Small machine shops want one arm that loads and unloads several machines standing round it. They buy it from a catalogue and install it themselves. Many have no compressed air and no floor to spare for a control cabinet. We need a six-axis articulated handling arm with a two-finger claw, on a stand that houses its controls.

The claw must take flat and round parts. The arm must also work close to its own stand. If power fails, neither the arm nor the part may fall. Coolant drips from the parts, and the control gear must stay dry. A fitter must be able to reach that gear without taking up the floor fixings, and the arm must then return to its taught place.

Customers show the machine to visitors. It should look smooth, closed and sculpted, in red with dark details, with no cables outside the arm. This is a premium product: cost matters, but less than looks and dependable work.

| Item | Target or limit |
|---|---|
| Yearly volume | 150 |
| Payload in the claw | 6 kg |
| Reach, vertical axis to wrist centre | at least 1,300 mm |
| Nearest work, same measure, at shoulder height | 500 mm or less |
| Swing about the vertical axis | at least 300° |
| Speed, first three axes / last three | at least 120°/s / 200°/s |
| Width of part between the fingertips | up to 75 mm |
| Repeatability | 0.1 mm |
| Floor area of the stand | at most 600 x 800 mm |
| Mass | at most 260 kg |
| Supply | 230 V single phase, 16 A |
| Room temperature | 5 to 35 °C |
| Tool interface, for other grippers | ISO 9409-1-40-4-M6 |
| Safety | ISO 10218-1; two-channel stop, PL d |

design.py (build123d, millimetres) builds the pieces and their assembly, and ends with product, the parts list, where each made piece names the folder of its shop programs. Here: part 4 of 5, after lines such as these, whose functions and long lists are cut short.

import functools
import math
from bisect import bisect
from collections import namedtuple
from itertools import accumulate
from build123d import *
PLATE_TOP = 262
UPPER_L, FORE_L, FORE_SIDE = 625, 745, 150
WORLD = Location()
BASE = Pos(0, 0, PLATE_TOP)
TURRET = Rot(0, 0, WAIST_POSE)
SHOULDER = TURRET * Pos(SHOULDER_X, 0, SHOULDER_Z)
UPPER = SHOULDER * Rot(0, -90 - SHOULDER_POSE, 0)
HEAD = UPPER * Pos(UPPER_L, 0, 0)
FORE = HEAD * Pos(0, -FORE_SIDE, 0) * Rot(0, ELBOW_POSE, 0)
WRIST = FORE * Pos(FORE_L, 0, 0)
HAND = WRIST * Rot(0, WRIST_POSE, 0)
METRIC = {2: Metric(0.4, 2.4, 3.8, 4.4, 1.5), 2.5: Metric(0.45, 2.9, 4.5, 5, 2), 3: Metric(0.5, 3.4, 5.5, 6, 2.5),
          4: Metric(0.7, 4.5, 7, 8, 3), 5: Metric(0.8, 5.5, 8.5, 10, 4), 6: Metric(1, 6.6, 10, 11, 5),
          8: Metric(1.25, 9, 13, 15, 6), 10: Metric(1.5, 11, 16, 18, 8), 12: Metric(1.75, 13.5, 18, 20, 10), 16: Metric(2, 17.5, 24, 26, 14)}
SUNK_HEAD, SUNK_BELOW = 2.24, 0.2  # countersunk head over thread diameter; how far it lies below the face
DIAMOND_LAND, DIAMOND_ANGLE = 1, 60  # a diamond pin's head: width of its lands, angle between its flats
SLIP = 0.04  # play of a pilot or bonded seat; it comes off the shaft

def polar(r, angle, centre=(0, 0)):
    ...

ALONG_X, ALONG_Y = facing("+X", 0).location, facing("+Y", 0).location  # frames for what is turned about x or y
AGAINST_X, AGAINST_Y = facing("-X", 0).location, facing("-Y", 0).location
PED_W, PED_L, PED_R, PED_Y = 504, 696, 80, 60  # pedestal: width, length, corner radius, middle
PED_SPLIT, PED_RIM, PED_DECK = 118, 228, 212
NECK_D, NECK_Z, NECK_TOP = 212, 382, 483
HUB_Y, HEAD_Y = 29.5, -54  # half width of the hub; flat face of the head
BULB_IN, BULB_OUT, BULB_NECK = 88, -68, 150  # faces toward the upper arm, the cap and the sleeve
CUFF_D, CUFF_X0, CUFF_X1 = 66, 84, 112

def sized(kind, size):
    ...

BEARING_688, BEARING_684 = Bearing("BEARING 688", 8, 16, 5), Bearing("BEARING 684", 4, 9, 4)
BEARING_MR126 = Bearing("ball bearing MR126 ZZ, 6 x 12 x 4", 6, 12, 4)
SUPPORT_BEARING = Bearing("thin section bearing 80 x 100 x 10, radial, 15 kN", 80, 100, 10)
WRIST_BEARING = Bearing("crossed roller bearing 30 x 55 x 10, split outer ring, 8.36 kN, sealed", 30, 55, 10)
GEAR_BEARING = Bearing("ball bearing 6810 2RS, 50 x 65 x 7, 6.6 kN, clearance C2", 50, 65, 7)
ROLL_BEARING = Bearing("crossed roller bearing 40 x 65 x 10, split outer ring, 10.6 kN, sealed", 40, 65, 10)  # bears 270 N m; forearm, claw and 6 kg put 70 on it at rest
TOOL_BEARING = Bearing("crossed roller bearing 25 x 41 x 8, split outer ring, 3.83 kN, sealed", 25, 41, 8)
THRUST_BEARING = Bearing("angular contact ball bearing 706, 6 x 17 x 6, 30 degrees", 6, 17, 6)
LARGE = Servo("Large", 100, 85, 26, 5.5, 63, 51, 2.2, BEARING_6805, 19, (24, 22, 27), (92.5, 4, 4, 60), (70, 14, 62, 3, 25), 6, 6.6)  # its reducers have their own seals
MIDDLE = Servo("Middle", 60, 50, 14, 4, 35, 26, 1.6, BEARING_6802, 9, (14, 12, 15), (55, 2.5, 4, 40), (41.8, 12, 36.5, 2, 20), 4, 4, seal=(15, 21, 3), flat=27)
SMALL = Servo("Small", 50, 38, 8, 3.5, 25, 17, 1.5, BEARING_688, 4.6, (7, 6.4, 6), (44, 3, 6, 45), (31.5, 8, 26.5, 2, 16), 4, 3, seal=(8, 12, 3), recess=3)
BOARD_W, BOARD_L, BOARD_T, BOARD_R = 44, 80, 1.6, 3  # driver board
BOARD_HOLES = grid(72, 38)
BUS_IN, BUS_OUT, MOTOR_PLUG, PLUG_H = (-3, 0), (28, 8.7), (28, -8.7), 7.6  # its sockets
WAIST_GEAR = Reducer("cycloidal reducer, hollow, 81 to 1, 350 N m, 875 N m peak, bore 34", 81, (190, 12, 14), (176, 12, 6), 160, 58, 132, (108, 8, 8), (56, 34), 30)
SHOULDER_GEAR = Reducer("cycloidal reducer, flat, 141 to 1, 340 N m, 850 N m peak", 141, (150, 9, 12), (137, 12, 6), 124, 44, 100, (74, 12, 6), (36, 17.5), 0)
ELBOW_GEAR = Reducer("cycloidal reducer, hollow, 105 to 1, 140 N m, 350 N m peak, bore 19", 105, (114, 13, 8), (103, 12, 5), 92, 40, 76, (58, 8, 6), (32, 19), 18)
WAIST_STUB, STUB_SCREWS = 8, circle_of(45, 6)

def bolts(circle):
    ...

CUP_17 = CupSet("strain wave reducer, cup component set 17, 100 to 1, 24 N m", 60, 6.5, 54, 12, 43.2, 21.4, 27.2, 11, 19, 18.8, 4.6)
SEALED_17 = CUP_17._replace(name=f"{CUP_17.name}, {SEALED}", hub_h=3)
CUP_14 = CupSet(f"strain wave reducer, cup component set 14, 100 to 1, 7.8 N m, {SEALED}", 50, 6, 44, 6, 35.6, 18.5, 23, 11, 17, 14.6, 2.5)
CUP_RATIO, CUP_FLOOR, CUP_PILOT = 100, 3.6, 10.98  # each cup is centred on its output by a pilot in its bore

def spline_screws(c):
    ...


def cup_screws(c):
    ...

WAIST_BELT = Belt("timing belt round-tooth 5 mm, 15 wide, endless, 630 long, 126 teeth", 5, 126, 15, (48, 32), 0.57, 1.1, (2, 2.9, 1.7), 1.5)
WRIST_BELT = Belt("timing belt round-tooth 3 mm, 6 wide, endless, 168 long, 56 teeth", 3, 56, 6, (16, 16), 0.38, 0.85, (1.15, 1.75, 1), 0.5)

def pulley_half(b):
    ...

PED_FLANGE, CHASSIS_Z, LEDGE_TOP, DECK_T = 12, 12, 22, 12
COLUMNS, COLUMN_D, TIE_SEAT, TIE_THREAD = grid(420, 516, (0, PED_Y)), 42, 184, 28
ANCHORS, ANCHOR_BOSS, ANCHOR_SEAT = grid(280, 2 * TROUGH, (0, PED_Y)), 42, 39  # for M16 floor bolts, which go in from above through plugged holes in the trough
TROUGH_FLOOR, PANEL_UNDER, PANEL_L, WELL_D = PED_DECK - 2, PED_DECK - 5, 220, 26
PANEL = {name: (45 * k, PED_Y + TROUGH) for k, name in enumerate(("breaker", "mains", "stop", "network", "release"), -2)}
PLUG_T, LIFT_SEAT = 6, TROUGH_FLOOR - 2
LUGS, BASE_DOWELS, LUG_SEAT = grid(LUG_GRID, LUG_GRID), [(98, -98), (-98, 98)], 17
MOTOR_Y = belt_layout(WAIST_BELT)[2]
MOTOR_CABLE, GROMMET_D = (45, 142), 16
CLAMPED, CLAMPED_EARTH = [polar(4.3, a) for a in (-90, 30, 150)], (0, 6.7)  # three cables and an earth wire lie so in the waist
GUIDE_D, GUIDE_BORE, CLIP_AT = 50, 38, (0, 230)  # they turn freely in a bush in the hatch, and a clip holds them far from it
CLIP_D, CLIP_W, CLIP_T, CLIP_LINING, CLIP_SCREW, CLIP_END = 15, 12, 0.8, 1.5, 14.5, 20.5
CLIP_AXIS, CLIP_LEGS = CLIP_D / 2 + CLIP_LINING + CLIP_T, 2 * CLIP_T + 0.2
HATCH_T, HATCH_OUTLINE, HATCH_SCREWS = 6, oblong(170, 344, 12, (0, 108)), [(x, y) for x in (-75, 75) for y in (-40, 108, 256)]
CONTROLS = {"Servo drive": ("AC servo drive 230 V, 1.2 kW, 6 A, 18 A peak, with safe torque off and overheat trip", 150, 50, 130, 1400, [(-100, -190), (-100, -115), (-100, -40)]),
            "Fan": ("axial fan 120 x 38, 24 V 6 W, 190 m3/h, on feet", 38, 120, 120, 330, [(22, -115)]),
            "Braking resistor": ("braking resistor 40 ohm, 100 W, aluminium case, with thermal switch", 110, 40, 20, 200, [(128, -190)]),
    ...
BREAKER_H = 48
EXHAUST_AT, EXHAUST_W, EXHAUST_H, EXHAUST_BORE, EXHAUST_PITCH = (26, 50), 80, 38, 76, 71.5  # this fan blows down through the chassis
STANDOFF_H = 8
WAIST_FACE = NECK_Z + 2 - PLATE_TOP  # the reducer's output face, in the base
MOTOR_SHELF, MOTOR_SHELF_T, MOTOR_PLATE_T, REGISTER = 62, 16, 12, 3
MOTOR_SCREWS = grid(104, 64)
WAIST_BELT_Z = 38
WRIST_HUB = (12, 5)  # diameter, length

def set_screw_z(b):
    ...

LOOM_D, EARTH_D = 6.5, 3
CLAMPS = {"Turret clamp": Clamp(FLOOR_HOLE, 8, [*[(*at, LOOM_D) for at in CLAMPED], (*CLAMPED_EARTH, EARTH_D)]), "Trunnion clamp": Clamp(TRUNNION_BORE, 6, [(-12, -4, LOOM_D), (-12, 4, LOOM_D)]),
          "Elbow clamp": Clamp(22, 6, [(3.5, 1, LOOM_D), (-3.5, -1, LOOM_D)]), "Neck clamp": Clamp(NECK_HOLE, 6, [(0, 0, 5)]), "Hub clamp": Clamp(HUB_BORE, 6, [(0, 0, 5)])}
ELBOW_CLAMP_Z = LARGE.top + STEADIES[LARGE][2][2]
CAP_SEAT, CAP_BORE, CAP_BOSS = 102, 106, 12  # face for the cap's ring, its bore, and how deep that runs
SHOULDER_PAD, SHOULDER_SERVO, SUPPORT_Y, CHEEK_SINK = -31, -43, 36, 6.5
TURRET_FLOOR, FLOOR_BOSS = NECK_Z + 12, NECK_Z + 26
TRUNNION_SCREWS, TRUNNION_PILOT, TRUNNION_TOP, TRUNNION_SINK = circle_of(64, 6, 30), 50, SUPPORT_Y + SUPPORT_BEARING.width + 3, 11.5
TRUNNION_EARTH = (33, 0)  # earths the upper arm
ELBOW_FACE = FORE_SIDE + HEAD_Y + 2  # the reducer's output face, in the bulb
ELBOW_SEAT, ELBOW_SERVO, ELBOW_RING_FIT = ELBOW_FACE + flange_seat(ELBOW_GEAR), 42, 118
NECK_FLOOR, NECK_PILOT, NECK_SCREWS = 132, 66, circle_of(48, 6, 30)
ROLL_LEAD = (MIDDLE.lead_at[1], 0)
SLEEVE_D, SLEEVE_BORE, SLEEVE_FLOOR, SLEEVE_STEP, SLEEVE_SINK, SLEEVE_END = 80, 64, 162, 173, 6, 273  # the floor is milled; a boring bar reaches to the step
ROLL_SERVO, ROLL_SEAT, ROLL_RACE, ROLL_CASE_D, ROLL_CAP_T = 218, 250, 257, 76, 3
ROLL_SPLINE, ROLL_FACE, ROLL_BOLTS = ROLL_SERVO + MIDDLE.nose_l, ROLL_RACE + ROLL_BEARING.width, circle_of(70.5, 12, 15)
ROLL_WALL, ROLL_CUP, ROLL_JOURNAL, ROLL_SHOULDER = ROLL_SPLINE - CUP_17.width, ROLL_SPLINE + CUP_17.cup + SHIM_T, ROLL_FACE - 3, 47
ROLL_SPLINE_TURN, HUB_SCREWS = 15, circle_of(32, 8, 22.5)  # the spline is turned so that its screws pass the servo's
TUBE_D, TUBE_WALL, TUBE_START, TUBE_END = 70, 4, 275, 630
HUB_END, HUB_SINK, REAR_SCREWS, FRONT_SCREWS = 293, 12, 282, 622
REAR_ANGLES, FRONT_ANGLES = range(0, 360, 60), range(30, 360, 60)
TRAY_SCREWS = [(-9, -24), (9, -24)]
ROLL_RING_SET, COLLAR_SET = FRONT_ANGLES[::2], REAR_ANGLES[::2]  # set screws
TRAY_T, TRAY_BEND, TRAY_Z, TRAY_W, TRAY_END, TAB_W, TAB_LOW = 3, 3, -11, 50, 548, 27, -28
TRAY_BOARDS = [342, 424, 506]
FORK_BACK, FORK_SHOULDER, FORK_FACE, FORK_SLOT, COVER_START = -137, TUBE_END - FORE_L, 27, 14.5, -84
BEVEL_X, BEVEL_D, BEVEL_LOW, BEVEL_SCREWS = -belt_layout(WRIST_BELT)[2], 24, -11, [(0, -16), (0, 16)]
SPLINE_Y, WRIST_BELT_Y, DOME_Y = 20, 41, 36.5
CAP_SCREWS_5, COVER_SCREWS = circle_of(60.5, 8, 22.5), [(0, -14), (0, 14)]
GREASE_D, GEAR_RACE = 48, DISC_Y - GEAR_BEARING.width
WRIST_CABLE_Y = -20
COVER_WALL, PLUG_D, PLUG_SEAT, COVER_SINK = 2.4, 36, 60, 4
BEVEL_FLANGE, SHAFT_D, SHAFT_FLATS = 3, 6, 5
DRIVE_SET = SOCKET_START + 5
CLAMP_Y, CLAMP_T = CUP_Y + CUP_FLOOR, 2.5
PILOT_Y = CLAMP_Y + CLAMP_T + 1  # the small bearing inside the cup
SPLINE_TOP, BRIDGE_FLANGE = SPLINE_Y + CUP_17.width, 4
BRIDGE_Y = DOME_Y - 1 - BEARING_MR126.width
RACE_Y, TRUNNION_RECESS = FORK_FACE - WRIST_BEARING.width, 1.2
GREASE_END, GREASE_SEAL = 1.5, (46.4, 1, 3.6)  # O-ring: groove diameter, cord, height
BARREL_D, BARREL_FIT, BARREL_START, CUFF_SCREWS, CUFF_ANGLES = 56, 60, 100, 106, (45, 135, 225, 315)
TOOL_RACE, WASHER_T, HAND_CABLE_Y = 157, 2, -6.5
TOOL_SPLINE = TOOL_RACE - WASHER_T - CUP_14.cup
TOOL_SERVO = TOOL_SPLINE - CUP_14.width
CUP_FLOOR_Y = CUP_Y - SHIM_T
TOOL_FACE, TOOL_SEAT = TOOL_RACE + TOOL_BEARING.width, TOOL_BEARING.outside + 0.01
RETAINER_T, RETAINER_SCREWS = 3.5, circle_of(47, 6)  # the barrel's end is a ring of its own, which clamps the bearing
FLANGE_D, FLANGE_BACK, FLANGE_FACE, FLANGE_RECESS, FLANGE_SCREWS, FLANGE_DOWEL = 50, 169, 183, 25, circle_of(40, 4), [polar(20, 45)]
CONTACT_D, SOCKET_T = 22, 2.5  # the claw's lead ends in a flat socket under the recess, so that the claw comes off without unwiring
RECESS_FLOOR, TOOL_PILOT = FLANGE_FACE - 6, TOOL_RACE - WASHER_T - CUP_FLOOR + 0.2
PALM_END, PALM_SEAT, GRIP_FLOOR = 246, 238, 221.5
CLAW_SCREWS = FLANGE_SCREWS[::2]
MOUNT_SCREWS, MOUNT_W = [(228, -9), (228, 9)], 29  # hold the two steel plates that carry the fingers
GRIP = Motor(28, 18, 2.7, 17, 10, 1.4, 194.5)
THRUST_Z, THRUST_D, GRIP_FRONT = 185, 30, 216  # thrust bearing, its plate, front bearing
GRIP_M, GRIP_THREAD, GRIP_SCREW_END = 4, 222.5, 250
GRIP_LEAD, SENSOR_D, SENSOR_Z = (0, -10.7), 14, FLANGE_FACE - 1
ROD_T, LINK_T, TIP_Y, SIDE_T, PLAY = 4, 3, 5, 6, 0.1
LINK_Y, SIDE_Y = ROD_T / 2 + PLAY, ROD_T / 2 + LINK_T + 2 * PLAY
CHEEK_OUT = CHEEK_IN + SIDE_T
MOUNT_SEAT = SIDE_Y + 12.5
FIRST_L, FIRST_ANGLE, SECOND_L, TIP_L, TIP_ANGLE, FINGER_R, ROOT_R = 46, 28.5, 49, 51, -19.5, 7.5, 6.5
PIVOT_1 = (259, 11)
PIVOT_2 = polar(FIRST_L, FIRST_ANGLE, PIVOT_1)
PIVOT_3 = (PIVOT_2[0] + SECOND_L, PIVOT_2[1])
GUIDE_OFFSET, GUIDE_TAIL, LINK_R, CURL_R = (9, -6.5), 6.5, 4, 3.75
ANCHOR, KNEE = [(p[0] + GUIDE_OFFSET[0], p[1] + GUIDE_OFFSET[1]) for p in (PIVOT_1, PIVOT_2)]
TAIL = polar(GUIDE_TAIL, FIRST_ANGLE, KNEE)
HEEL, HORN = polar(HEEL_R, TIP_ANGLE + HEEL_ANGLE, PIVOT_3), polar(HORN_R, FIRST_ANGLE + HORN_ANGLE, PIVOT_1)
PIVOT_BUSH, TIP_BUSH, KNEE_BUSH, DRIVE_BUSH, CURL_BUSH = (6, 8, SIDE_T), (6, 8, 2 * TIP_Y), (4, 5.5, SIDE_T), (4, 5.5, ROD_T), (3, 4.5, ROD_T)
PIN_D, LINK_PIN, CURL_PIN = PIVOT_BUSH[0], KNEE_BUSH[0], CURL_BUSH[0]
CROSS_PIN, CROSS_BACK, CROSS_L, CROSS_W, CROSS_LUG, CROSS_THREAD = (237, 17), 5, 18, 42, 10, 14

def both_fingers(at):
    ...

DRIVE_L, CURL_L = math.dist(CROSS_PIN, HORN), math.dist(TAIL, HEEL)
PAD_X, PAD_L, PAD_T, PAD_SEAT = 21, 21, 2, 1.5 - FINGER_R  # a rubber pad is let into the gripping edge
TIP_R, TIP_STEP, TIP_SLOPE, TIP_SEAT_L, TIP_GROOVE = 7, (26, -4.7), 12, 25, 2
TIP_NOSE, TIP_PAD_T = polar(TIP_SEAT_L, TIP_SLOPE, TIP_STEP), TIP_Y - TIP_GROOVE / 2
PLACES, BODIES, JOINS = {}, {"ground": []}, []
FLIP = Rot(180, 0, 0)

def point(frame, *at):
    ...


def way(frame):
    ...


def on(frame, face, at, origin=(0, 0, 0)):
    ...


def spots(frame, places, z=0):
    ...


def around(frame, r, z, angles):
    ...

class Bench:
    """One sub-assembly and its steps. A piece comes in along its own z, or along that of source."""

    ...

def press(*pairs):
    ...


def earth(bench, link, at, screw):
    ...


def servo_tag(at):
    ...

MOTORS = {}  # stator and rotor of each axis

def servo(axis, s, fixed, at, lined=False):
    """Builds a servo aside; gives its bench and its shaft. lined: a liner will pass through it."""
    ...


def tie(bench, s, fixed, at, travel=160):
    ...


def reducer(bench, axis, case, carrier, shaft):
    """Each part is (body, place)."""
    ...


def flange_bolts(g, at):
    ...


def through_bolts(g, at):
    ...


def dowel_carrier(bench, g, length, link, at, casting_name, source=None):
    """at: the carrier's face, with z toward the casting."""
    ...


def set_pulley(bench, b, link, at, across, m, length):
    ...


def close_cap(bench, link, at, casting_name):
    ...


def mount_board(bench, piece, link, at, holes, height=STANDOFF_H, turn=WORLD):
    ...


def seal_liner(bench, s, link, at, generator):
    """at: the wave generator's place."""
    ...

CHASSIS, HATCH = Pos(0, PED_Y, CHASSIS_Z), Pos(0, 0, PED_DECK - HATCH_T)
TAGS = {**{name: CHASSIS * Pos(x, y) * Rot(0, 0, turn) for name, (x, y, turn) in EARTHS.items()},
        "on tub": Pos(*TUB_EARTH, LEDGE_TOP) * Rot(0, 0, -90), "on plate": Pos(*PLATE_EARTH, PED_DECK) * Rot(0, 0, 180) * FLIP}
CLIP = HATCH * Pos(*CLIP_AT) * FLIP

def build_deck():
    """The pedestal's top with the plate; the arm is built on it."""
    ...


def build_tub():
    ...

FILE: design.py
def close_pedestal(bench):
    """Top and tub meet last, as they part at an overhaul: the top then stands on trestles, where its hatch opens on the waist's belt, which is changed over the unplugged cables."""
    lid = Bench("hatch")
    hatch = lid.put("Belt hatch", "ground", HATCH)
    lid.put("Hatch guide", "ground", HATCH, press=hatch)
    lid.put("Grommet", "ground", HATCH * Pos(*MOTOR_CABLE), press=hatch)
    lid.unit([(piece, "ground", CLIP) for piece in ("Cable clip", "Cable clip lining")])
    lid.put("Screw M5x8", "ground", CLIP * Pos(CLIP_SCREW, 0, CLIP_LEGS))
    bench.take(lid, FLIP, 260)
    bench.several("Screw M6x16", "ground", [p * FLIP for p in spots(HATCH, HATCH_SCREWS)], travel=260)
    bench.take(build_tub(), FLIP, 260)
    bench.several("Screw M12x90", "ground", spots(WORLD, COLUMNS, TIE_SEAT), travel=180)
    press(*[(plug, "Pedestal top-1") for plug in bench.several("Anchor plug", "ground", spots(WORLD, ANCHORS + COLUMNS, TROUGH_FLOOR - PLUG_T))])


WAIST_MOTOR = BASE * Pos(0, MOTOR_Y, MOTOR_SHELF - REGISTER) * Rot(0, 0, 90)
SHOULDER_MOTOR = on(SHOULDER, "-Y", SHOULDER_SERVO)
ELBOW_MOTOR, ELBOW_POSTS = on(FORE, "-Y", ELBOW_SERVO), 65
ROLL_MOTOR = on(FORE, "-X", ROLL_SERVO) * Rot(0, 0, -90)
WRIST_MOTOR = on(WRIST, "-X", FORK_BACK)
TOOL_MOTOR = on(HAND, "-X", TOOL_SERVO)
ARM_TAG = UPPER * ALONG_Y * Pos(*TRUNNION_EARTH, TRUNNION_TOP) * Rot(0, 0, 180)
BOARDS = {}  # place of each driver board


def build_waist():
    bench = Bench("waist")
    face, carrier, drive = on(BASE, "+Z", WAIST_FACE), on(TURRET, "+Z", NECK_Z + 2), BASE * Pos(0, 0, WAIST_BELT_Z) * Rot(0, 0, 90)
    bench.put("Base", "ground", BASE)
    parts = reducer(bench, "Waist", ("ground", face), ("turret", carrier), ("waist input", face * Rot(0, 0, 90)))
    bench.several("Screw M6x30", "ground", flange_bolts(WAIST_GEAR, face))
    bench.put("Waist liner", "turret", carrier, travel=180, glue=parts[1])
    turret = Bench("turret")
    turret.put("Turret", "turret", TURRET)
    turret.put("Waist ring", "turret", TURRET, FLIP, glue="Turret-1")
    turret.put("Turret clamp", "turret", TURRET * Pos(0, 0, TURRET_FLOOR), FLIP, press="Turret-1")
    dowel_carrier(turret, WAIST_GEAR, 24, "turret", carrier, "Turret-1")
    bench.take(turret, WORLD, 100)
    bench.several("Screw M8x65", "turret", through_bolts(WAIST_GEAR, carrier), travel=160)
    bench.put("Waist pulley", "waist input", drive, FLIP)
    bench.several("Screw M4x30", "waist input", spots(on(drive, "-Z", 5 - pulley_half(WAIST_BELT)), STUB_SCREWS))
    motor, under = Bench("waist motor"), BASE * Pos(0, MOTOR_Y, MOTOR_SHELF - MOTOR_PLATE_T)
    motor.put("Motor plate", "ground", under)
    motor.take(servo("waist", LARGE, "ground", WAIST_MOTOR)[0], WORLD, 80)
    tie(motor, LARGE, "ground", WAIST_MOTOR)
    motor.put("Waist motor pulley", "waist rotor", drive * Pos(MOTOR_Y, 0, 0), FLIP, 60)
    set_pulley(motor, WAIST_BELT, "waist rotor", drive * Pos(MOTOR_Y, 0, 0), LARGE.across, 5, 10)
    bench.take(motor, FLIP)
    bench.belt("Waist belt", "ground", drive)
    bench.several("Screw M6x25", "ground", spots(under * FLIP, MOTOR_SCREWS))
    return bench


def build_shoulder(bench):
    arm, face, carrier, side = Bench("upper arm"), on(UPPER, "-Y", SHOULDER_PAD), on(SHOULDER, "-Y", SHOULDER_PAD), UPPER * ALONG_Y
    arm.put("Upper arm", "upper arm", UPPER)
    gear = Bench("shoulder reducer")
    case, *_ = reducer(gear, "Shoulder", ("upper arm", face), ("turret", carrier), ("shoulder rotor", carrier))
    gear.put("End cover", "upper arm", on(face, "-Z", -SHOULDER_GEAR.length), press=case)
    arm.take(gear, face, 120)
    arm.several("Screw M6x25", "upper arm", flange_bolts(SHOULDER_GEAR, face))
    bench.take(arm, UPPER * ALONG_X, 260)
    dowel_carrier(bench, SHOULDER_GEAR, 20, "turret", carrier, "Turret-1", SHOULDER_MOTOR)  # these centre the carrier, and have a thread to pull them by
    bench.several("Screw M6x16", "turret", spots(SHOULDER_MOTOR, bolts(SHOULDER_GEAR.out), -CHEEK_SINK))
    rings = bench.bearing("Support bearing", "upper arm", "turret", side * Pos(0, 0, SUPPORT_Y))
    trunnion = bench.put("Shoulder trunnion", "upper arm", side, glue=rings[0])
    JOINS.append([rings[1], "Turret-1", "glue"])
    bench.several("Screw M5x16", "upper arm", spots(side, TRUNNION_SCREWS, TRUNNION_TOP - TRUNNION_SINK))
    bench.put("Trunnion clamp", "upper arm", side * Pos(0, 0, TRUNNION_TOP - 8.5), press=trunnion)
    earth(bench, "upper arm", ARM_TAG, "Screw M4x8")
    bench.take(servo("shoulder", LARGE, "turret", SHOULDER_MOTOR)[0], SHOULDER_MOTOR)
    tie(bench, LARGE, "turret", SHOULDER_MOTOR)


def build_elbow(bench):
    bulb, face, carrier = Bench("bulb"), on(FORE, "+Y", ELBOW_FACE), on(HEAD, "+Y", HEAD_Y + 2)
    housing = bulb.put("Elbow housing", "elbow", FORE)
    parts = reducer(bulb, "Elbow", ("elbow", face), ("upper arm", carrier), ("elbow rotor", face))
    bulb.several("Screw M5x20", "elbow", flange_bolts(ELBOW_GEAR, face))
    bulb.put("Elbow ring", "elbow", on(FORE, "+Y", BULB_IN), glue=housing)
    bench.put("Head throat", "upper arm", carrier, ELBOW_MOTOR, press="Upper arm-1")
    dowel_carrier(bench, ELBOW_GEAR, 20, "upper arm", carrier, "Upper arm-1")
    bench.take(bulb, ELBOW_MOTOR, 100)
    bench.several("Screw M6x45", "upper arm", through_bolts(ELBOW_GEAR, carrier), travel=220)
    bench.take(servo("elbow", LARGE, "elbow", ELBOW_MOTOR, True)[0], ELBOW_MOTOR)
    tie(bench, LARGE, "elbow", ELBOW_MOTOR)
    bench.put("Elbow liner", "upper arm", carrier, ELBOW_MOTOR, 200, glue=parts[1])
    bench.put("Elbow throat", "elbow", ELBOW_MOTOR * Pos(0, 0, LARGE.top), press="Large steady-1")
    bench.put("Elbow clamp", "elbow", ELBOW_MOTOR * Pos(0, 0, ELBOW_CLAMP_Z), press="Large steady-1")
    BOARDS["roll"] = mount_board(bench, "Driver board", "elbow", ELBOW_MOTOR * Pos(0, 0, LARGE.back), BOARD_HOLES, ELBOW_POSTS, FLIP)


def build_roll_drive():
    bench, output, axis, spline = Bench("roll drive"), Bench("roll output"), FORE * ALONG_X, on(FORE, "-X", ROLL_SPLINE)
    bench.put("Roll case", "elbow", axis)
    bench.put("Roll circular spline", "elbow", spline * Rot(0, 0, ROLL_SPLINE_TURN), axis)
    bench.several("Screw M3x12", "elbow", spots(spline * Rot(0, 0, ROLL_SPLINE_TURN) * FLIP, spline_screws(CUP_17)))
    flange = output.put("Roll flange", "forearm", axis)
    press((output.bearing("Roll bearing", "forearm", "elbow", axis * Pos(0, 0, ROLL_RACE))[0], flange))
    output.put("Friction shim", "forearm", on(FORE, "-X", ROLL_CUP))
    output.put("Roll flexspline", "forearm", spline)
    output.several("Screw M3x12", "forearm", spots(spline, cup_screws(CUP_17), CUP_FLOOR - CUP_17.cup))
    bench.take(output, axis, 80)
    motor, shaft = servo("roll", MIDDLE, "elbow", ROLL_MOTOR, True)
    nose = ROLL_MOTOR * Pos(0, 0, -MIDDLE.nose_l)
    seal_liner(motor, MIDDLE, "roll rotor", nose, motor.put("Roll wave generator", "roll rotor", nose, axis, glue=shaft))
    bench.take(motor, ROLL_MOTOR, 60)
    tie(bench, MIDDLE, "elbow", ROLL_MOTOR)
    bench.put("Roll liner", "forearm", axis * Pos(0, 0, ROLL_JOURNAL), glue=flange)
    return bench


def build_forearm(bench):
    axis, sleeve, tray, tube = FORE * ALONG_X, Bench("sleeve"), Bench("tray"), Bench("tube")
    bench.put("Neck clamp", "elbow", axis * Pos(0, 0, NECK_FLOOR + 2), press="Elbow housing-1")
    sleeve.put("Sleeve", "elbow", axis)
    sleeve.put("Root ring", "elbow", axis, axis * FLIP, 40, glue="Sleeve-1")
    bench.take(sleeve, axis, 100)
    bench.several("Screw M5x20", "elbow", spots(axis, NECK_SCREWS, SLEEVE_FLOOR - SLEEVE_SINK), travel=180)
    bench.take(build_roll_drive(), axis)
    bench.put("Roll cap", "elbow", axis * Pos(0, 0, ROLL_FACE))
    bench.several("Screw M3x30", "elbow", spots(axis, ROLL_BOLTS, ROLL_FACE + ROLL_CAP_T))
    hub = bench.put("Tube hub", "forearm", axis)
    bench.several("Screw M4x25", "forearm", spots(axis, HUB_SCREWS, HUB_END - HUB_SINK))
    bench.put("Hub clamp", "forearm", axis * Pos(0, 0, TUBE_START + 5), press=hub)
    tray.put("Board tray", "forearm", FORE)
    for name, x in zip(("claw", "tool", "wrist"), TRAY_BOARDS):
        BOARDS[name] = mount_board(tray, "Driver board", "forearm", FORE * Pos(x, 0, TRAY_Z), BOARD_HOLES)
    bench.take(tray, axis, 60)
    bench.several("Screw M3x8", "forearm", spots(axis, TRAY_SCREWS, HUB_END + TRAY_T), travel=300)
    # Tube and wrist are joined aside. Their three leads hang out of the tube's rear end, and are plugged into the bare boards before the tube slides over these.
    tube.put("Forearm tube", "forearm", axis)
    rear = tube.put("Roll ring", "forearm", axis, axis * FLIP, 40)  # ring and collar are slid aside while the screws under them are turned
    collar = tube.put("Collar", "forearm", axis)
    tube.take(build_wrist(), axis)
    tube.each("Sunk screw M4x10", "forearm", around(axis, TUBE_D / 2 - SUNK_BELOW, FRONT_SCREWS, FRONT_ANGLES), aside={collar: [-30 * v for v in way(axis)]})
    tube.each("Set screw M3x3", "forearm", around(axis, TUBE_D / 2 + 3, FRONT_SCREWS, COLLAR_SET))
    bench.take(tube, axis, 400)
    bench.each("Sunk screw M4x10", "forearm", around(axis, TUBE_D / 2 - SUNK_BELOW, REAR_SCREWS, REAR_ANGLES), aside={rear: [30 * v for v in way(axis)]})
    bench.each("Set screw M3x4", "forearm", around(axis, TUBE_D / 2 + 4, REAR_SCREWS, ROLL_RING_SET))


def build_wrist():
    bench, axis, gear_side, far_side = Bench("wrist"), WRIST * ALONG_X, WRIST * ALONG_Y, WRIST * AGAINST_Y
    bevel, cup, far = gear_side * Pos(BEVEL_X, 0, 0), HAND * ALONG_Y, HAND * AGAINST_Y
    fork = bench.put("Wrist fork", "forearm", WRIST)
    bench.unit([("Bevel gearbox", "forearm", bevel), ("Bevel output", "bevel output", bevel), ("Bevel input", "wrist rotor", axis * Pos(0, 0, BEVEL_X))])
    bench.several("Screw M3x10", "forearm", spots(bevel, BEVEL_SCREWS, FORK_FACE + BEVEL_FLANGE))
    motor = servo("wrist", MIDDLE, "forearm", WRIST_MOTOR)[0]
    motor.put("Drive shaft", "wrist rotor", axis)
    motor.each("Set screw M3x4", "wrist rotor", around(axis, MIDDLE.across / 2 - SLIP / 2 + 4, DRIVE_SET, (0, 180)))
    bench.take(motor, WRIST_MOTOR)
    tie(bench, MIDDLE, "forearm", WRIST_MOTOR)
    disc, race_set = Bench("knuckle"), Bench("gear side bearing")
    knuckle = disc.put("Knuckle", "knuckle", HAND)
    rings = race_set.bearing("Gear side bearing", "forearm", "knuckle", gear_side * Pos(0, 0, GEAR_RACE))
    bush = race_set.put("Bearing bush", "forearm", gear_side, press=rings[0])  # the inner ring lies on the anvil
    disc.take(race_set, gear_side, 60)  # pressed in by the outer ring
    press((rings[1], knuckle))
    bench.take(disc, HAND * ALONG_X, 120)
    bench.put("Wrist spacer", "knuckle", far)
    bench.bearing("Wrist bearing", "knuckle", "forearm", far * Pos(0, 0, RACE_Y))
    trunnion = bench.put("Wrist trunnion", "knuckle", far)
    bench.put("Wrist liner", "knuckle", far * Pos(0, 0, FORK_FACE + 3), glue=trunnion)
    bench.put("Bearing cap", "forearm", far_side)
    bench.several("Screw M2.5x8", "forearm", spots(far_side, CAP_SCREWS_5, FORK_FACE + 3))
    grease = Bench("grease sleeve")
    grease.put("Grease sleeve", "forearm", gear_side, glue=[fork, bush])
    grease.put("Wrist seal", "forearm", gear_side * Pos(0, 0, GREASE_SEAL[2]), far_side, 20)
    bench.take(grease, gear_side, 60)
    bench.put("Friction shim", "knuckle", cup * Pos(0, 0, CUP_FLOOR_Y))
    bench.put("Wrist flexspline", "knuckle", cup * Pos(0, 0, SPLINE_Y))
    hub = Bench("cup clamp")  # it takes its bearing aside, with its flange on the anvil
    clamp = hub.put("Cup clamp", "knuckle", cup)
    pilot = hub.bearing("Pilot bearing", "wave shaft", "knuckle", cup * Pos(0, 0, PILOT_Y))
    bench.take(hub, cup, 120)
    bench.several("Screw M3x25", "knuckle", spots(cup, cup_screws(CUP_17), CLAMP_Y + CLAMP_T))
    bench.put("Wrist circular spline", "forearm", gear_side * Pos(0, 0, SPLINE_Y))
    wave, bridge = Bench("wave shaft"), Bench("bridge")
    shaft = wave.put("Wave shaft", "wave shaft", gear_side)
    wave.put("Wrist wave generator", "wave shaft", gear_side * Pos(0, 0, SPLINE_Y), glue=shaft)
    bench.take(wave, gear_side, 80)
    cover = bridge.put("Bridge", "forearm", gear_side)
    upper = bridge.bearing("Bridge bearing", "wave shaft", "forearm", gear_side * Pos(0, 0, BRIDGE_Y), far_side)
    press((pilot[0], shaft), (pilot[1], clamp), (upper[0], shaft), (upper[1], cover))
    bench.take(bridge, gear_side, 60)
    bench.several("Screw M3x16", "forearm", spots(gear_side, spline_screws(CUP_17), SPLINE_TOP + BRIDGE_FLANGE))
    pulleys = {"bevel output": bevel * Pos(0, 0, WRIST_BELT_Y) * Rot(0, 0, 180), "wave shaft": gear_side * Pos(0, 0, WRIST_BELT_Y)}
    for link, at in pulleys.items():  # both slide onto their shafts with the belt already round them
        bench.put("Wrist pulley", link, at, travel=60)
    bench.belt("Wrist belt", "forearm", bevel * Pos(0, 0, WRIST_BELT_Y))
    for link, at in pulleys.items():
        set_pulley(bench, WRIST_BELT, link, at, SHAFT_FLATS, 3, 3)
    bench.take(build_hand(), HAND * ALONG_X)
    bench.each("Sunk screw M3x6", "knuckle", around(HAND * ALONG_X, CUFF_D / 2 - SUNK_BELOW, CUFF_SCREWS, CUFF_ANGLES))
    for turn in (WRIST, WRIST * FLIP):
        cover = bench.put("Wrist cover", "forearm", turn, turn * ALONG_Y)
        bench.several("Screw M3x25", "forearm", spots(turn * ALONG_Y, COVER_SCREWS, PLUG_SEAT - COVER_SINK))
        bench.put("Wrist plug", "forearm", on(turn, "+Y", PLUG_SEAT), press=cover)
    return bench


def build_hand():
    bench, axis, spline = Bench("hand"), HAND * ALONG_X, on(HAND, "-X", TOOL_SPLINE)
    bench.put("Barrel", "knuckle", axis)
    rings = bench.bearing("Tool bearing", "hand", "knuckle", axis * Pos(0, 0, TOOL_RACE))
    bench.put("Bearing retainer", "knuckle", axis * Pos(0, 0, TOOL_FACE))
    bench.several("Sunk screw M3x10", "knuckle", spots(axis, RETAINER_SCREWS, TOOL_FACE + RETAINER_T - SUNK_BELOW))
    flange = bench.put("Tool flange", "hand", axis, press=rings[0])
    bench.put("Cup washer", "hand", spline * Pos(0, 0, -CUP_14.cup - WASHER_T))
    bench.put("Tool flexspline", "hand", spline)
    bench.put("Cup washer", "hand", spline * Pos(0, 0, CUP_FLOOR - CUP_14.cup))
    bench.several("Screw M3x16", "hand", spots(spline, cup_screws(CUP_14), CUP_FLOOR - CUP_14.cup + WASHER_T))
    bench.put("Tool circular spline", "knuckle", spline)
    motor, shaft = servo("tool", SMALL, "knuckle", TOOL_MOTOR, True)
    seal_liner(motor, SMALL, "tool rotor", spline, motor.put("Tool wave generator", "tool rotor", spline, axis, glue=shaft))
    bench.take(motor, spline)
    tie(bench, SMALL, "knuckle", TOOL_MOTOR)
    bench.put("Tool liner", "hand", axis * Pos(0, 0, RECESS_FLOOR - SOCKET_T), glue=flange)
    bench.put("Claw socket", "hand", axis, glue=flange)
    bench.put("Dowel 6x12", "hand", axis * Pos(*FLANGE_DOWEL[0], FLANGE_FACE - 6.5), press=flange)
    return bench


FINGERS = {"upper": HAND * AGAINST_Y, "lower": HAND * FLIP * AGAINST_Y}


def toward(finger, start, end, z):
    return finger * Pos(*start, z) * Rot(0, 0, math.degrees(math.atan2(end[1] - start[1], end[0] - start[0])))


def build_palm():
    bench, spindle, rear, axis = Bench("palm"), Bench("grip spindle"), Bench("thrust plate"), HAND * ALONG_X
    back = axis * FLIP
    palm = bench.put("Palm", "hand", axis)
    front = bench.bearing("Grip bearing", "grip screw", "hand", axis * Pos(0, 0, GRIP_FRONT), back)
    stator = bench.put("Grip stator", "hand", axis, back, glue=palm)
    screw = spindle.put("Grip screw", "grip screw", axis)
    MOTORS["claw"] = [stator, spindle.put("Grip rotor", "grip screw", axis, glue=screw)]
    thrust = spindle.bearing("Thrust bearing", "grip screw", "hand", axis * Pos(0, 0, THRUST_Z), back)
    spindle.put("Grip magnet", "grip screw", axis, back, glue=screw)
    bench.take(spindle, back, 120)
    plate = rear.put("Thrust plate", "hand", axis)
    for piece in ("Grip encoder", "Claw plug"):
        rear.put(piece, "hand", axis, back, glue=plate)
    bench.take(rear, back, 60)
    press((front[0], screw), (front[1], palm), (thrust[0], screw), (plate, palm))
    return bench


def bushed(bench, piece, link, at, bushes, source=None, travel=20):
    """Presses bushes, each (size, place), into a piece aside, and brings it to the bench."""
    aside = Bench(f"{piece.lower()} {len(PLACES.get(piece, [])) + 1}") if bench.steps else bench
    name = aside.put(piece, link, at)
    for size, place in bushes:
        aside.put(sized("Bush", size), link, at * Pos(*place), travel=20, press=name)
    if aside is not bench:
        bench.take(aside, source, travel)
    return name

def build_claw(bench):
    axis, whole, claw = HAND * ALONG_X, build_palm(), Bench("fingers")
    for f in FINGERS.values():
        bushed(claw, "Finger mount", "hand", f * Pos(0, 0, SIDE_Y), [(size, at) for size, pivot in ((PIVOT_BUSH, PIVOT_1), (KNEE_BUSH, ANCHOR)) for at in both_fingers(pivot)], f)
    crosshead = claw.put("Crosshead", "crosshead", axis * Pos(0, 0, CROSS_PIN[0] - CROSS_BACK), axis * FLIP, 60)

    def dowel(bench, d, length, link, finger, at, holders):
        bench.put(f"Dowel {d}x{length}", link, finger * Pos(*at, -length / 2), travel=50, press=holders)

    def pin(bench, piece, half, link, finger, at, holders):
        name = bench.put(piece, link, finger * Pos(*at), travel=60, press=holders)
        bench.put("Pin cap", link, finger * Pos(*at, -half) * FLIP, travel=20, press=name)

    for side, f in FINGERS.items():
        finger, outward = Bench(f"{side} finger"), f * ALONG_Y
        first, second, tip, guide, curl, rod_link = (f"{side} {part}" for part in ("first", "second", "tip", "guide", "curl", "drive link"))
        at_tip = f * Pos(*PIVOT_3, -TIP_Y) * Rot(0, 0, TIP_ANGLE)
        end = bushed(finger, "Fingertip", tip, at_tip, [(TIP_BUSH, (0, 0))])
        for z in (0, TIP_PAD_T + TIP_GROOVE):
            finger.put("Tip pad", tip, at_tip * Pos(0, 0, z), at_tip * AGAINST_Y, 10, glue=end)
        bushed(finger, "Curl link", curl, toward(f, TAIL, HEEL, -ROD_T / 2), [(CURL_BUSH, (x, 0)) for x in (0, CURL_L)], f * AGAINST_X, 30)
        dowel(finger, CURL_PIN, 10, tip, f, HEEL, end)
        guides = [finger.put("Guide link", guide, toward(f, ANCHOR, KNEE, z), source, 20) for z, source in ((LINK_Y, f), (-LINK_Y - LINK_T, f * FLIP))]
        dowel(finger, CURL_PIN, 10, guide, f, TAIL, guides)
        sides = [bushed(finger, "Second segment", second, f * Pos(*PIVOT_2, z), [(PIVOT_BUSH, (0, 0)), (KNEE_BUSH, GUIDE_OFFSET)], source) for z, source in ((SIDE_Y, f), (-SIDE_Y - SIDE_T, f * FLIP))]
        for plate, z in zip(sides, (SIDE_Y + SIDE_T / 2, -SIDE_Y - SIDE_T / 2)):
            finger.put("Finger pad", second, on(f * Pos(*PIVOT_2), "-Y", PAD_SEAT, (PAD_X + PAD_L / 2, 0, z)), travel=10, glue=plate)
        dowel(finger, LINK_PIN, 22, guide, f, KNEE, guides)
        pin(finger, "Short finger pin", SIDE_Y + SIDE_T, second, f, PIVOT_3, sides)
        claw.take(finger, outward, 60)
        dowel(claw, LINK_PIN, 22, guide, f, ANCHOR, guides)
        bushed(claw, "Drive link", rod_link, toward(f, CROSS_PIN, HORN, -ROD_T / 2), [(DRIVE_BUSH, (x, 0)) for x in (0, DRIVE_L)], outward, 40)
        segment = claw.put("First segment", first, toward(f, PIVOT_1, PIVOT_2, -CHEEK_OUT), toward(f, PIVOT_1, PIVOT_2, 0) * ALONG_Y, 50)
        dowel(claw, LINK_PIN, 10, first, f, HORN, segment)
        for at in (PIVOT_1, PIVOT_2):
            pin(claw, "Long finger pin", CHEEK_OUT, first, f, at, segment)
        dowel(claw, LINK_PIN, 10, "crosshead", f, CROSS_PIN, crosshead)
    whole.take(claw, axis, 80)
    for f in FINGERS.values():
        whole.several("Screw M5x12", "hand", spots(f, MOUNT_SCREWS, MOUNT_SEAT), travel=50)
    bench.take(whole, axis, 60)
    bench.several("Screw M6x65", "hand", spots(axis, CLAW_SCREWS, PALM_SEAT), travel=220)


def build_robot():
    robot = build_deck()
    robot.take(build_waist(), WORLD, 60)
    robot.several("Lug screw M16x40", "ground", spots(BASE, LUGS, LUG_SEAT), travel=260)
    for build in (build_shoulder, build_elbow, build_forearm, build_claw):
        build(robot)
    for link, at, name in (("turret", on(SHOULDER, "+Y", CAP_SEAT), "Turret-1"), ("turret", on(SHOULDER, "-Y", -CAP_SEAT), "Turret-1"), ("elbow", on(FORE, "-Y", BULB_OUT), "Elbow housing-1")):
        close_cap(robot, link, at, name)
    close_pedestal(robot)
    return robot.steps


# ---------------------------------------------------------------- Wiring


# The arm's cables are looms of loose, fine-stranded FEP cores in a braided sleeve, so that a twist only lays the cores into a long helix.
# The waist's 170 degrees twist 440 of length, from the clip under the hatch to the turret's clamp; the elbow's 130 twist 800, from the trunnion's clamp to its own.
# The outer cores then stretch by 0.11% and 0.02%, and by 0.10% on the roll axis. The looms are clamped with each axis in the middle of its range.
# They are threaded with their contacts crimped on, and the plugs' housings are clipped over these afterwards.
#   6.5 hybrid: 4 x 0.75 mm2 (phases, earth), 2 x 0.25 (brake), 4 x 0.14 screened (encoder, which also reads the thermistor).
#   6.5 bus: 6 x 0.75, 2 x 0.25 (the stop's two lines) and a twisted pair; 5 beyond the roll's board: 6 x 0.34, 2 x 0.14 and the pair.
#   4 middle servo: 3 x 0.34 and 7 x 0.08. 3 small servo: 3 x 0.14 and 7 x 0.05. 2.5 claw: 3 x 0.14 and 4 x 0.05.


def cable(d, *legs, finish="black rubber", bend=3.4):
    """Each leg is (body, frame, corners ...). The cable runs straight between the corners and bends round them at bend diameters."""
    corners = [(link, Vector(point(frame, *at))) for link, frame, *ats in legs for at in ats]
    runs = [(b - a).normalized() for (_, a), (_, b) in zip(corners, corners[1:])]
    through = [(*corners[0], runs[0])]
    for (link, at), before, after in zip(corners[1:], runs, runs[1:]):
        reach = bend * d * math.tan(math.radians(before.get_angle(after)) / 2)
        through += [(link, at - before * reach, before), (link, at + after * reach, after)] if reach > 0.3 else [(link, at, after)]
    through.append((*corners[-1], runs[-1]))
    return {"d": d, "finish": finish, "through": [[link, [round(v, 2) for v in at], [round(v, 4) for v in run]] for link, at, run in through]}


def terminal(name, copy=0, shift=0):
    _, length, _, height, _, places = CONTROLS[name]
    return places[copy][0] + length / 2 - 10, places[copy][1] + shift, height + 8


def arch(d, start, end, over, finish="black rubber"):
    return cable(d, ("ground", CHASSIS, start, (*start[:2], over), (*end[:2], over), end), finish=finish)


def tag_on(link, at, out, up, step=1):
    """The leg of an earth wire that leaves its terminal, runs out and rises; with step -1 it arrives there."""
    return link, at, *[(15, 0, 2.1), (out, 0, 2.1), (out, 0, up)][::step]


def tag(name, *way):
    return tag_on("ground", TAGS[name], *way)


def panel(name, shift=0, down=5):
    """The end of a socket or of the breaker under the deck."""
    return PANEL[name][0] + shift, PANEL[name][1] - PED_Y, PANEL_UNDER - down - CHASSIS_Z


def pedestal_cables():
    t, data, stop = terminal, "green plastic", "yellow plastic"
    mains = [arch(5, panel("mains"), panel("breaker", 8, BREAKER_H), 118), arch(5, panel("breaker", -8, BREAKER_H), t("Mains filter", 0, 14), 100),
             arch(5, t("Mains filter", 0, -14), t("Contactor", 0, 15), 150), arch(5, t("Contactor", 0, 9), t("Contactor", 1, 9), 108),
             *[arch(4, t("Contactor", 1, -15 + 5 * k), t("Servo drive", k, -16), 153) for k in range(3)],
             arch(4, t("Mains filter", 0, -4), t("Logic supply", 0, -35), 70), arch(4, t("Mains filter", 0, 4), t("Wrist supply", 0, 40), 66), arch(3, t("Servo drive", 0, 10), t("Braking resistor"), 160)]
    wrist = [arch(4, t("Wrist supply", 0, -40), t("Wrist fuse", 0, 3), 90), arch(4, t("Wrist fuse", 0, -3), t("Contactor", 0, 3), 144),
             arch(4, t("Contactor", 0, -3), t("Contactor", 1, -3), 114), arch(4, t("Contactor", 1, 15), t("Shunt regulator", 0, -12), 157)]
    lines = [arch(3, t("Wrist fuse"), t("Safety relay", 0, 12), 148, stop), arch(3, t("Safety relay", 0, 6), t("Shunt regulator", 0, 8), 152, stop)]  # for the wrist's brakes and gate drivers
    logic = [arch(3, t("Logic supply", 0, 10), t("Motion controller"), 66), arch(3, t("Logic supply", 0, -10), t("Safety relay", 0, 15), 140), arch(3, t("Logic supply", 0, 35), t("Fan", 0, 40), 143),
             arch(3, t("Logic supply", 0, 17), (*EXHAUST_AT, EXHAUST_H), 74), arch(3, t("Logic supply", 0, 25), t("Servo drive", 2, 19), 150), arch(2.5, t("Braking resistor", 0, 12), t("Motion controller", 0, -27), 170),
             *[arch(4, t("Servo drive", k, -2), t("Servo drive", k + 1, -11), 154) for k in range(2)]]
    brakes = [arch(3, t("Logic supply", 0, -20), t("Contactor", 0, -15), 147), arch(3, t("Contactor", 0, -9), t("Contactor", 1, 4), 102), arch(3, t("Contactor", 1), t("Servo drive", 1, 19), 166),
              arch(4, panel("release"), t("Servo drive", 2, -6), 164), arch(3, panel("release"), t("Shunt regulator", 0, 12), 110)]
    safety = [arch(4, panel("stop"), t("Safety relay", 0, 3), 162, stop), arch(3, t("Safety relay", 0, -15), t("Contactor", 0, -12), 135, stop), arch(3, t("Safety relay", 0, -9), t("Contactor", 1, 12), 139, stop),
              arch(3, t("Safety relay", 0, -3), t("Servo drive", 2, 8), 160, stop), arch(3, t("Safety relay", 0, 9), t("Motion controller", 0, -20), 135, stop)]
    network = [arch(4, panel("network"), t("Motion controller", 0, 12), 92, data), arch(3, t("Motion controller", 0, -10), t("Servo drive", 2, 14), 156, data),
               arch(3, t("Motion controller", 0, 26), t("Shunt regulator", 0, -5), 82, data), *[arch(3, t("Servo drive", k, 15), t("Servo drive", k + 1, -19), 150, data) for k in range(2)]]
    earths = [cable(3, ("ground", CHASSIS, panel("mains"), (*panel("mains")[:2], 75)), tag("mains", 30, 75, -1), finish="green plastic"),
              cable(3, tag("tub", 60, 40), tag("on tub", 30, 30, -1), finish="green plastic"), cable(3, tag("plate", 30, 150), tag("on plate", 30, 50, -1), finish="green plastic")]
    return mains + wrist + lines + logic + brakes + safety + network + earths


def arm_cables():
    # Each is drawn along its shortest way, a loose turn in turret and wrist cover, and a loop in the tube that lets it slide off its boards
    big, low = LOOM_D, 174  # hybrid and bus cables; the height at which they cross the pedestal

    def rise(start):
        return "ground", CHASSIS, start, (*start[:2], low - CHASSIS_Z)

    def through_waist(first, side, at):
        """Round behind the clip, through it, along under the hatch and up the waist's axis."""
        x, z, back = 0.88 * at[0], PED_DECK - HATCH_T - CLIP_AXIS + 0.88 * at[1], CLIP_AT[1] + 40  # the clip squeezes them together
        return [first, ("ground", WORLD, (side, back, z - 6), (x, back, z), (x, at[1], z), (*at, PLATE_TOP)), ("turret", TURRET, (*at, NECK_Z + 6), (*at, 430))]

    def lead(s, out):
        return (*s.lead_at, s.back + out), (*s.lead_at, s.plate_z - 1)

    def up_the_arm(start, k):
        return [*through_waist(rise(start), -62 * k, CLAMPED[1 + (k > 0)]), ("turret", TURRET, (40 + 8 * k, 66, 530)), ("turret", SHOULDER, (8 * k - 4, 76, -66)),
                ("upper arm", UPPER, (-12, 76, -4 * k), (-12, 17.2, -4 * k), (120, 16, -4 * k), (200, 5, -25 - 6 * k), (450, 2, -6 * k), (UPPER_L, -4, -3.6 * k), (UPPER_L, HEAD_Y - 10, -3.6 * k))]

    def socket(board, at, out):
        return ("elbow" if board == "roll" else "forearm", BOARDS[board], *[(*at, BOARD_T + PLUG_H + h) for h in out])

    def to_the_hand(board, k, height):  # two thin cables, side by side in the plane of their bends
        return [socket(board, MOTOR_PLUG, (0, height)), ("forearm", FORE, (535, -23, 8 + 2 * k), (556, -29, 1.6 * k)),
                ("forearm", WRIST, (FORK_BACK + 3, -29, 1.6 * k), (FORK_BACK + 20, WRIST_CABLE_Y - 1.5 * k, 0), (-67 - 1.5 * k, WRIST_CABLE_Y - 1.5 * k, 0), (-67 - 1.5 * k, -43 - 1.5 * k, 0), (1.5 * k, -43 - 1.5 * k, 0)),
                ("knuckle", HAND, (1.5 * k, HAND_CABLE_Y - 1.5 * k, 0), (67.5 + 2.5 * k, HAND_CABLE_Y - 1.5 * k, 0))]

    hybrid, bus = (hole[:2] for hole in CLAMPS["Elbow clamp"].holes)

    return [cable(big, rise(terminal("Servo drive", 2, 2)), ("ground", WORLD, (*MOTOR_CABLE, low), (*MOTOR_CABLE, PLATE_TOP)), ("ground", BASE, (*MOTOR_CABLE, 70), (44, 168, 112), (42, 168, 160)), ("ground", WAIST_MOTOR, *lead(LARGE, 51))),
            cable(big, *through_waist(rise(terminal("Servo drive", 0, 2)), -54, CLAMPED[0]), ("turret", TURRET, (55, -64, 545)), ("turret", SHOULDER_MOTOR, (0, -80, LARGE.outlet_z), (0, LARGE.rim - LARGE.stator / 2, LARGE.outlet_z))),
            cable(big, *up_the_arm(terminal("Servo drive", 1, 2), 1), ("elbow", ELBOW_MOTOR, (*hybrid, 60), (*hybrid, LARGE.back + 51.5), *lead(LARGE, 51.5)), bend=3.02),
            cable(big, *up_the_arm(terminal("Shunt regulator", 0, 4), -1), ("elbow", ELBOW_MOTOR, (*bus, 60), (*bus, 86)), socket("roll", BUS_IN, [0])),
            cable(EARTH_D, *through_waist(tag("arm", 30, low - CHASSIS_Z), 32, CLAMPED_EARTH), ("turret", TURRET, (58, 66, 530)), ("turret", SHOULDER, (14, 76, -66)),
                  tag_on("upper arm", ARM_TAG, 29, 27, -1), finish="green plastic"),
            cable(4, socket("roll", MOTOR_PLUG, (0, 18)), ("elbow", FORE, (100, ROLL_LEAD[0], 0)), ("elbow", ROLL_MOTOR, *lead(MIDDLE, 40))),
            cable(5, socket("roll", BUS_OUT, (0, 18)), ("elbow", FORE, (110, 0, 0), (160, 0, 0)), ("forearm", FORE, (296, 0, 0), (313, 0, 24)), socket("claw", BUS_IN, (18, 0))),
            *[cable(5, socket(a, BUS_OUT, (0, 18)), socket(b, BUS_IN, (18, 0))) for a, b in (("claw", "tool"), ("tool", "wrist"))],
            cable(4, socket("wrist", MOTOR_PLUG, (0, 15.2)), ("forearm", WRIST_MOTOR, *lead(MIDDLE, 20))),
            cable(3, *to_the_hand("tool", 1, 13), ("knuckle", TOOL_MOTOR, *lead(SMALL, 18))),
            cable(2.5, *to_the_hand("claw", -1, 10), ("knuckle", HAND, (75, 0, 0)), ("hand", HAND, (120, 0, 0), (RECESS_FLOOR - SOCKET_T, 0, 0))),
            cable(2.5, ("hand", HAND * ALONG_X, (*GRIP_LEAD, SENSOR_Z), (*GRIP_LEAD, GRIP.stack_z - GRIP.coil)))]


def servo_leads():
    """The cores of brake and encoder leave each servo's loom behind the end plate, in one thin sleeve, and a large servo's earth core goes to its terminal there. The shoulder's loom comes in from the side, and goes on through that plate."""
    servos = (("ground", WAIST_MOTOR, LARGE), ("turret", SHOULDER_MOTOR, LARGE), ("elbow", ELBOW_MOTOR, LARGE), ("elbow", ROLL_MOTOR, MIDDLE), ("forearm", WRIST_MOTOR, MIDDLE), ("knuckle", TOOL_MOTOR, SMALL))
    return [*[cable(2, (link, at, (*s.lead_at, s.back + 1), (*polar(s.brake_d / 2 + 1.1, s.lead_angle + 12), s.encoder_z + 0.5))) for link, at, s in servos],
            *[cable(2, (link, servo_tag(at), (15, 0, 2.1), (21, 0, 2.1)), finish="green plastic") for link, at, s in servos if s is LARGE],
            cable(4, ("turret", SHOULDER_MOTOR, (*LARGE.lead_at, LARGE.plate_z - 1), (*LARGE.lead_at, LARGE.back + 3)))]


# ---------------------------------------------------------------- Pieces

RED, DARK, BLACK = "#d8140a paint", "#38383a paint", "#141416 paint"
IRON, CAST_ALU, ALU, STEEL, SHEET, LINK_STEEL, RUBBER = "cast iron", "aluminium A356", "aluminium 6061-T6", "steel C45", "mild steel S235", "structural steel S355", "rubber NBR"
SERVOS = (LARGE, MIDDLE, SMALL)
# The A356 castings are heat treated to T6 before they are milled; their steps leave that out
MADE = {"Pedestal tub": (IRON, RED), "Pedestal top": (IRON, RED), "Band": ("aluminium 5052-H32", DARK), "Plate": (SHEET, DARK), "Belt hatch": ("aluminium 5052-H32", "aluminium"), "Chassis": (SHEET, "zinc steel"),
        "Anchor plug": (RUBBER, "#d8140a rubber"), "Drain tube": ("PA6", "white plastic"), "Air filter": ("foam", "black rubber"),
        "Driver board": ("FR4", "green plastic"), "Base": (IRON, RED), "Motor plate": (ALU, "aluminium"),
        "Turret": (CAST_ALU, RED), "Waist ring": (ALU, DARK), "Cap ring": (ALU, DARK), "Cap": (ALU, RED), "Shoulder trunnion": (ALU, "aluminium"),
        "Upper arm": (CAST_ALU, RED), "Elbow housing": (CAST_ALU, RED), "Elbow ring": (ALU, DARK),
        **{f"{s.name} {part}": how for s in SERVOS for part, how in (("servo housing", (ALU, "aluminium")), ("end plate", (STEEL, "blackened steel")), ("servo shaft", (STEEL, "steel")))},
        **{f"{axis} liner": ("PA6", "white plastic") for axis in ("Waist", "Wrist")}, **{f"{axis} liner": ("stainless steel 304", "stainless steel") for axis in ("Elbow", "Roll", "Tool")},
        **{f"{s.name} steady": (ALU, "aluminium") for s in SERVOS}, **{f"{end} throat": ("acetal (POM)", "white plastic") for end in ("Head", "Elbow")}, **{name: (RUBBER, "black rubber") for name in CLAMPS},
        "Roll case": (ALU, "aluminium"), "Roll flange": (STEEL, "steel"), "Roll cap": (SHEET, "blackened steel"),
        "Root ring": (ALU, DARK), "Sleeve": (ALU, RED), "Tube hub": (ALU, "aluminium"), "Forearm tube": (ALU, RED), "Roll ring": (ALU, DARK), "Collar": (ALU, DARK),
        "Board tray": ("aluminium 5052-H32", "aluminium"), "Wrist fork": (CAST_ALU, RED), "Wrist cover": ("ABS", RED), "Wrist plug": (RUBBER, "#38383a rubber"), "Grease sleeve": (STEEL, "steel"), "Bearing bush": (STEEL, "steel"),
        "Drive shaft": (STEEL, "blackened steel"), "Wave shaft": (STEEL, "steel"), "Wrist trunnion": (STEEL, "blackened steel"), "Wrist spacer": (ALU, "aluminium"), "Cup clamp": (STEEL, "blackened steel"),
        "Bridge": (ALU, "aluminium"), "Bearing cap": (ALU, "aluminium"), "Knuckle": (CAST_ALU, DARK), "Barrel": (ALU, RED), "Bearing retainer": (ALU, RED), "Tool flange": (ALU, DARK), "Cup washer": (SHEET, "blackened steel"),
        "Palm": (ALU, RED), "Crosshead": ("phosphor bronze", "bronze"), "Finger mount": (LINK_STEEL, "blackened steel"), "First segment": (ALU, BLACK), "Second segment": (ALU, BLACK), "Fingertip": (ALU, BLACK),
        "Thrust plate": (ALU, "aluminium"), "Grip screw": (STEEL, "steel"), "Finger pad": (RUBBER, "black rubber"), "Tip pad": (RUBBER, "black rubber"),
        **{f"{kind} link": (LINK_STEEL, "blackened steel") for kind in ("Drive", "Guide", "Curl")},
        **{name: ("stainless steel 303", "stainless steel") for name in ("Long finger pin", "Short finger pin", "Pin cap")}}


def thread(d, start, end, male=False, pitch=None):
    return {"male": male, "d": d, "pitch": pitch or METRIC[d].pitch, "from": list(start), "to": list(end)}


def tapped_holes(places, d, z0, z1):
    return [thread(d, (x, y, z0), (x, y, z1)) for x, y in places]


def unit(name, grams, finish="steel", *threads):
    return {"bought": name, "grams": grams, "finish": finish, **({"threads": list(threads)} if threads else {})}


def made_pieces():
    pieces = {name: {"folder": name.lower().replace(" ", "_"), "material": material, "finish": finish} for name, (material, finish) in MADE.items()}
    pieces["Grip screw"]["threads"] = [thread(GRIP_M, (0, 0, GRIP_THREAD), (0, 0, GRIP_SCREW_END), True)]
    pieces["Crosshead"]["threads"] = tapped_holes([(0, 0)], GRIP_M, 0, CROSS_THREAD)
    return pieces


def bought_pieces():
    pieces = {name: unit(what, grams, "light grey plastic") for name, (what, *_, grams, _) in CONTROLS.items()}
    for s, motor, brake, grams in ((LARGE, "325 V, 2.9 N m, 7.5 N m peak, 3800 rpm, 4.5 A", "3.2 N m, 9 W", (520, 215, 260, 45, 50, 15)),
                                   (MIDDLE, "48 V, 0.42 N m, 1.1 N m peak, 3800 rpm, 4.5 A", "0.45 N m, 4 W", (112, 49, 74, 14, 12, 4)),
                                   (SMALL, "48 V, 0.1 N m, 0.3 N m peak, 5000 rpm, 1.5 A", "0.09 N m, 2 W", (36, 16, 26, 5, 6, 2))):
        names = (f"frameless servo motor {s.stator} x {s.stack}, {motor}, with thermistor", f"spring-applied brake 24 V, {brake}",
                 f"absolute multi-turn ring encoder {s.brake_d}, 5 V, 19 bit, counts turns without a battery")
        pieces[f"{s.name} wave washer"] = {"bought": f"bearing preload wave washer {s.bearing.outside}, 1.5 high when free, {2 * s.bearing.outside} N", "material": "spring steel", "finish": "steel"}
        for k, (part, finish) in enumerate((("stator", "copper"), ("rotor", "steel"), ("brake", "blackened steel"), ("brake disc", "steel"), ("encoder", "black plastic"), ("encoder ring", "steel"))):
            pieces[f"{s.name} {part}"] = unit(names[k // 2], grams[k], finish)
    for axis, g, grams in (("Waist", WAIST_GEAR, (3900, 4300, 700)), ("Shoulder", SHOULDER_GEAR, (1750, 1850, 250)), ("Elbow", ELBOW_GEAR, (780, 950, 150))):
        out = tapped_holes(bolts(g.out), g.out[2], 0, -2.5 * g.out[2]) if g is SHOULDER_GEAR else []
        pieces[f"{axis} reducer case"] = unit(g.name, grams[0], "blackened steel")
        pieces[f"{axis} reducer carrier"] = unit(g.name, grams[1], "steel", *out)
        pieces[f"{axis} reducer input"] = unit(g.name, grams[2], "steel", *(tapped_holes(STUB_SCREWS, 4, -g.length - WAIST_STUB, 10 - g.length - WAIST_STUB) if g is WAIST_GEAR else []))
    for axis, c, grams in (("Roll", SEALED_17, (75, 30, 40)), ("Wrist", CUP_17, (75, 30, 45)), ("Tool", CUP_14, (45, 18, 27))):
        pieces |= {f"{axis} {part}": unit(c.name, g) for part, g in zip(("circular spline", "flexspline", "wave generator"), grams)}
    for name, b in BEARINGS.items():
        pieces |= {f"{name} {part} ring": {"bought": b.name, **({} if b.name.startswith("BEARING") else {"finish": "steel", "material": "bearing steel 100Cr6"})} for part in ("inner", "outer")}
    bevel, grip = ("miniature right-angle gearbox 1 to 1, 0.7 N m, 1.4 N m peak, hollow input, slotted flange",
                   "frameless servo motor 28 x 18, 48 V, 0.14 N m, 0.45 N m peak, 1500 rpm, 0.8 A")
    sensor, contacts = "on-axis magnetic encoder 14, 5 V, 14 bit, RS485, with magnet", "flat spring-contact connector 22, 7 poles, 60 V 3 A"
    clip = "P-clip 15 mm, band 12 wide, rubber-lined steel, M5"
    pieces |= {"Bevel gearbox": unit(bevel, 45, "aluminium"), "Bevel output": unit(bevel, 20), "Bevel input": unit(bevel, 8),
               "Grip stator": unit(grip, 52, "copper"), "Grip rotor": unit(grip, 18), "Grip encoder": unit(sensor, 0.5, "green plastic"), "Grip magnet": unit(sensor, 0.1, "nickel"),
               "Claw socket": unit(f"{contacts}, socket", 2, "black plastic"), "Claw plug": unit(f"{contacts}, plug", 3, "black plastic"),
               "Waist belt": {**unit(WAIST_BELT.name, 38, "black rubber"), "material": "rubber"}, "Wrist belt": {**unit(WRIST_BELT.name, 2, "black rubber"), "material": "rubber"},
               "Waist pulley": unit("timing pulley 5 mm, 48 teeth, for 15 wide, flange mounting", 220, "aluminium"),
               "Waist motor pulley": unit("timing pulley 5 mm, 32 teeth, for 15 wide, flatted bore 24", 80, "aluminium", thread(5, (LARGE.across / 2, 0, 0), (22, 0, 0))),
               "Wrist pulley": unit("timing pulley 3 mm, 16 teeth, for 6 wide, with hub, flatted bore 6", 5, "aluminium",
                                    thread(3, *[(r, 0, set_screw_z(WRIST_BELT)) for r in (SHAFT_FLATS / 2, WRIST_HUB[0] / 2)])),
               "Hatch guide": {**unit("open nylon bush 50, bore 38, rounded mouths", 7, "black plastic"), "material": "PA6"},
               "Cable clip": {**unit(clip, 6.6, "zinc steel"), "material": "zinc steel"}, "Cable clip lining": {**unit(clip, 1.6, "black rubber"), "material": "rubber"},
               "Exhaust fan": unit("axial fan 80 x 80 x 38, 24 V 7 W, 100 m3/h, 130 Pa", 170, "black plastic"),
               "Deck seal": {**unit("endless round cord 4, NBR, 1780 long", 28, "black rubber"), "material": "rubber NBR"},
               "Grommet": {**unit("slit rubber cable grommet 16, for one cable of 6.5", 5, "black rubber"), "material": "rubber"},
               "Friction shim": unit("diamond-coated friction shim for cup set 17, 0.15 thick, friction 0.5", 0.5),
               "Cap seal": {"bought": "ORING 98x1.5"}, "Wrist seal": {"bought": "ORING 46x1"},
               "End cover": {**unit("end cover 40 x 7, NBR on a steel cup", 10, "black rubber"), "material": "rubber"},
               "Earth terminal": unit("ring terminal M4, 2.5 mm2, for the earth wire", 1, "brass"),
               **{f"Standoff {h}": unit(f"hexagon standoff M3 x {h}, male and female", round(0.22 * h, 1), "brass", thread(3, (0, 0, 0), (0, 0, -5), True), thread(3, (0, 0, h), (0, 0, h - 6)))
                  for h in (STANDOFF_H, ELBOW_POSTS)}}
    for name, what, size, pitch, grams, end in (("Circuit breaker", "push-pull circuit breaker and main switch 16 A, two poles, 250 V, neck M12 x 1", 12, 1, 70, 9),
                                                ("Mains inlet", "panel plug M12 power, K-coded, 630 V 16 A, IP67 with O-ring, body M16 x 1.5", 16, 1.5, 25, -10),
                                                ("Signal socket", "panel socket M12, 8 poles, 60 V 2 A, IP67 with O-ring and cap, body M16 x 1.5", 16, 1.5, 25, -10)):
        pieces[name] = unit(what, grams, "black plastic" if end > 0 else "nickel", thread(size, (0, 0, 0), (0, 0, end), True, pitch))
        pieces[f"{name} nut"] = unit(f"panel nut M{size} x {pitch}", size / 5 - 1, "nickel", thread(size, (0, 0, 0), (0, 0, 3), False, pitch))
    pieces["Circuit breaker nut"] |= {"bought": "panel nut M12 x 1 with silicone sealing boot, IP67", "finish": "black rubber"}
    for name in PLACES:
        kind, _, size = name.rpartition(" ")
        if standard := {"Screw": "ISO4762", "Lug screw": "ISO4762", "Sunk screw": "ISO10642", "Set screw": "ISO4026"}.get(kind):
            pieces[name] = {"bought": f"{standard} {size}", "finish": "blackened steel"}  # all go in with medium threadlocker
        elif kind == "Dowel":
            fit = "h6" if size in ("3x10", "4x10", "4x22") else "m6"  # the claw's run in bushes
            pieces[name] = {"bought": f"hardened dowel pin {size.replace('x', f' {fit} x ')}, steel, ISO 8734", "material": "hardened steel, 60 HRC", "finish": "ground steel"}
        elif kind == "Diamond pin":
            pieces[name] = {"bought": f"hardened diamond locating pin {size.replace('x', ' m6 x ')}, steel, head {SLIP} under size, lands {DIAMOND_LAND} wide", "material": "hardened steel, 60 HRC", "finish": "ground steel"}
        elif kind == "Bush":
            pieces[name] = {"bought": f"wrapped composite bush {size.replace('x', ' x ')}", "material": "mild steel strip with sintered bronze and PTFE lining", "finish": "tin-plated steel"}
        elif kind == "Shaft seal":
            pieces[name] = {"bought": f"radial shaft seal {size.replace('x', ' x ')}, one lip, no spring, NBR on a steel ring", "material": "rubber NBR", "finish": "black rubber"}
    return pieces


BEARINGS = {**{f"{s.name} servo bearing": s.bearing for s in SERVOS}, "Support bearing": SUPPORT_BEARING, "Roll bearing": ROLL_BEARING, "Wrist bearing": WRIST_BEARING, "Tool bearing": TOOL_BEARING,
            "Gear side bearing": GEAR_BEARING, "Pilot bearing": BEARING_684, "Bridge bearing": BEARING_MR126, "Grip bearing": BEARING_MR126, "Thrust bearing": THRUST_BEARING}

# ---------------------------------------------------------------- Motion

SHOULDER_BACK, SHOULDER_FORWARD, ELBOW_UP, ELBOW_DOWN, WRIST_SWING = 83, 125, 90, 170, 130
CLAW_OPEN, CLAW_SHUT = -9.2, 3.7  # travel of the crosshead
GRIP_POINT = 330


def hinge(name, fixed, moving, frame, limits=None):
    return {"name": name, "type": "hinge", "on": fixed, "moves": moving, "at": point(frame), "axis": way(frame), **({"range": [round(v, 1) for v in limits]} if limits else {})}
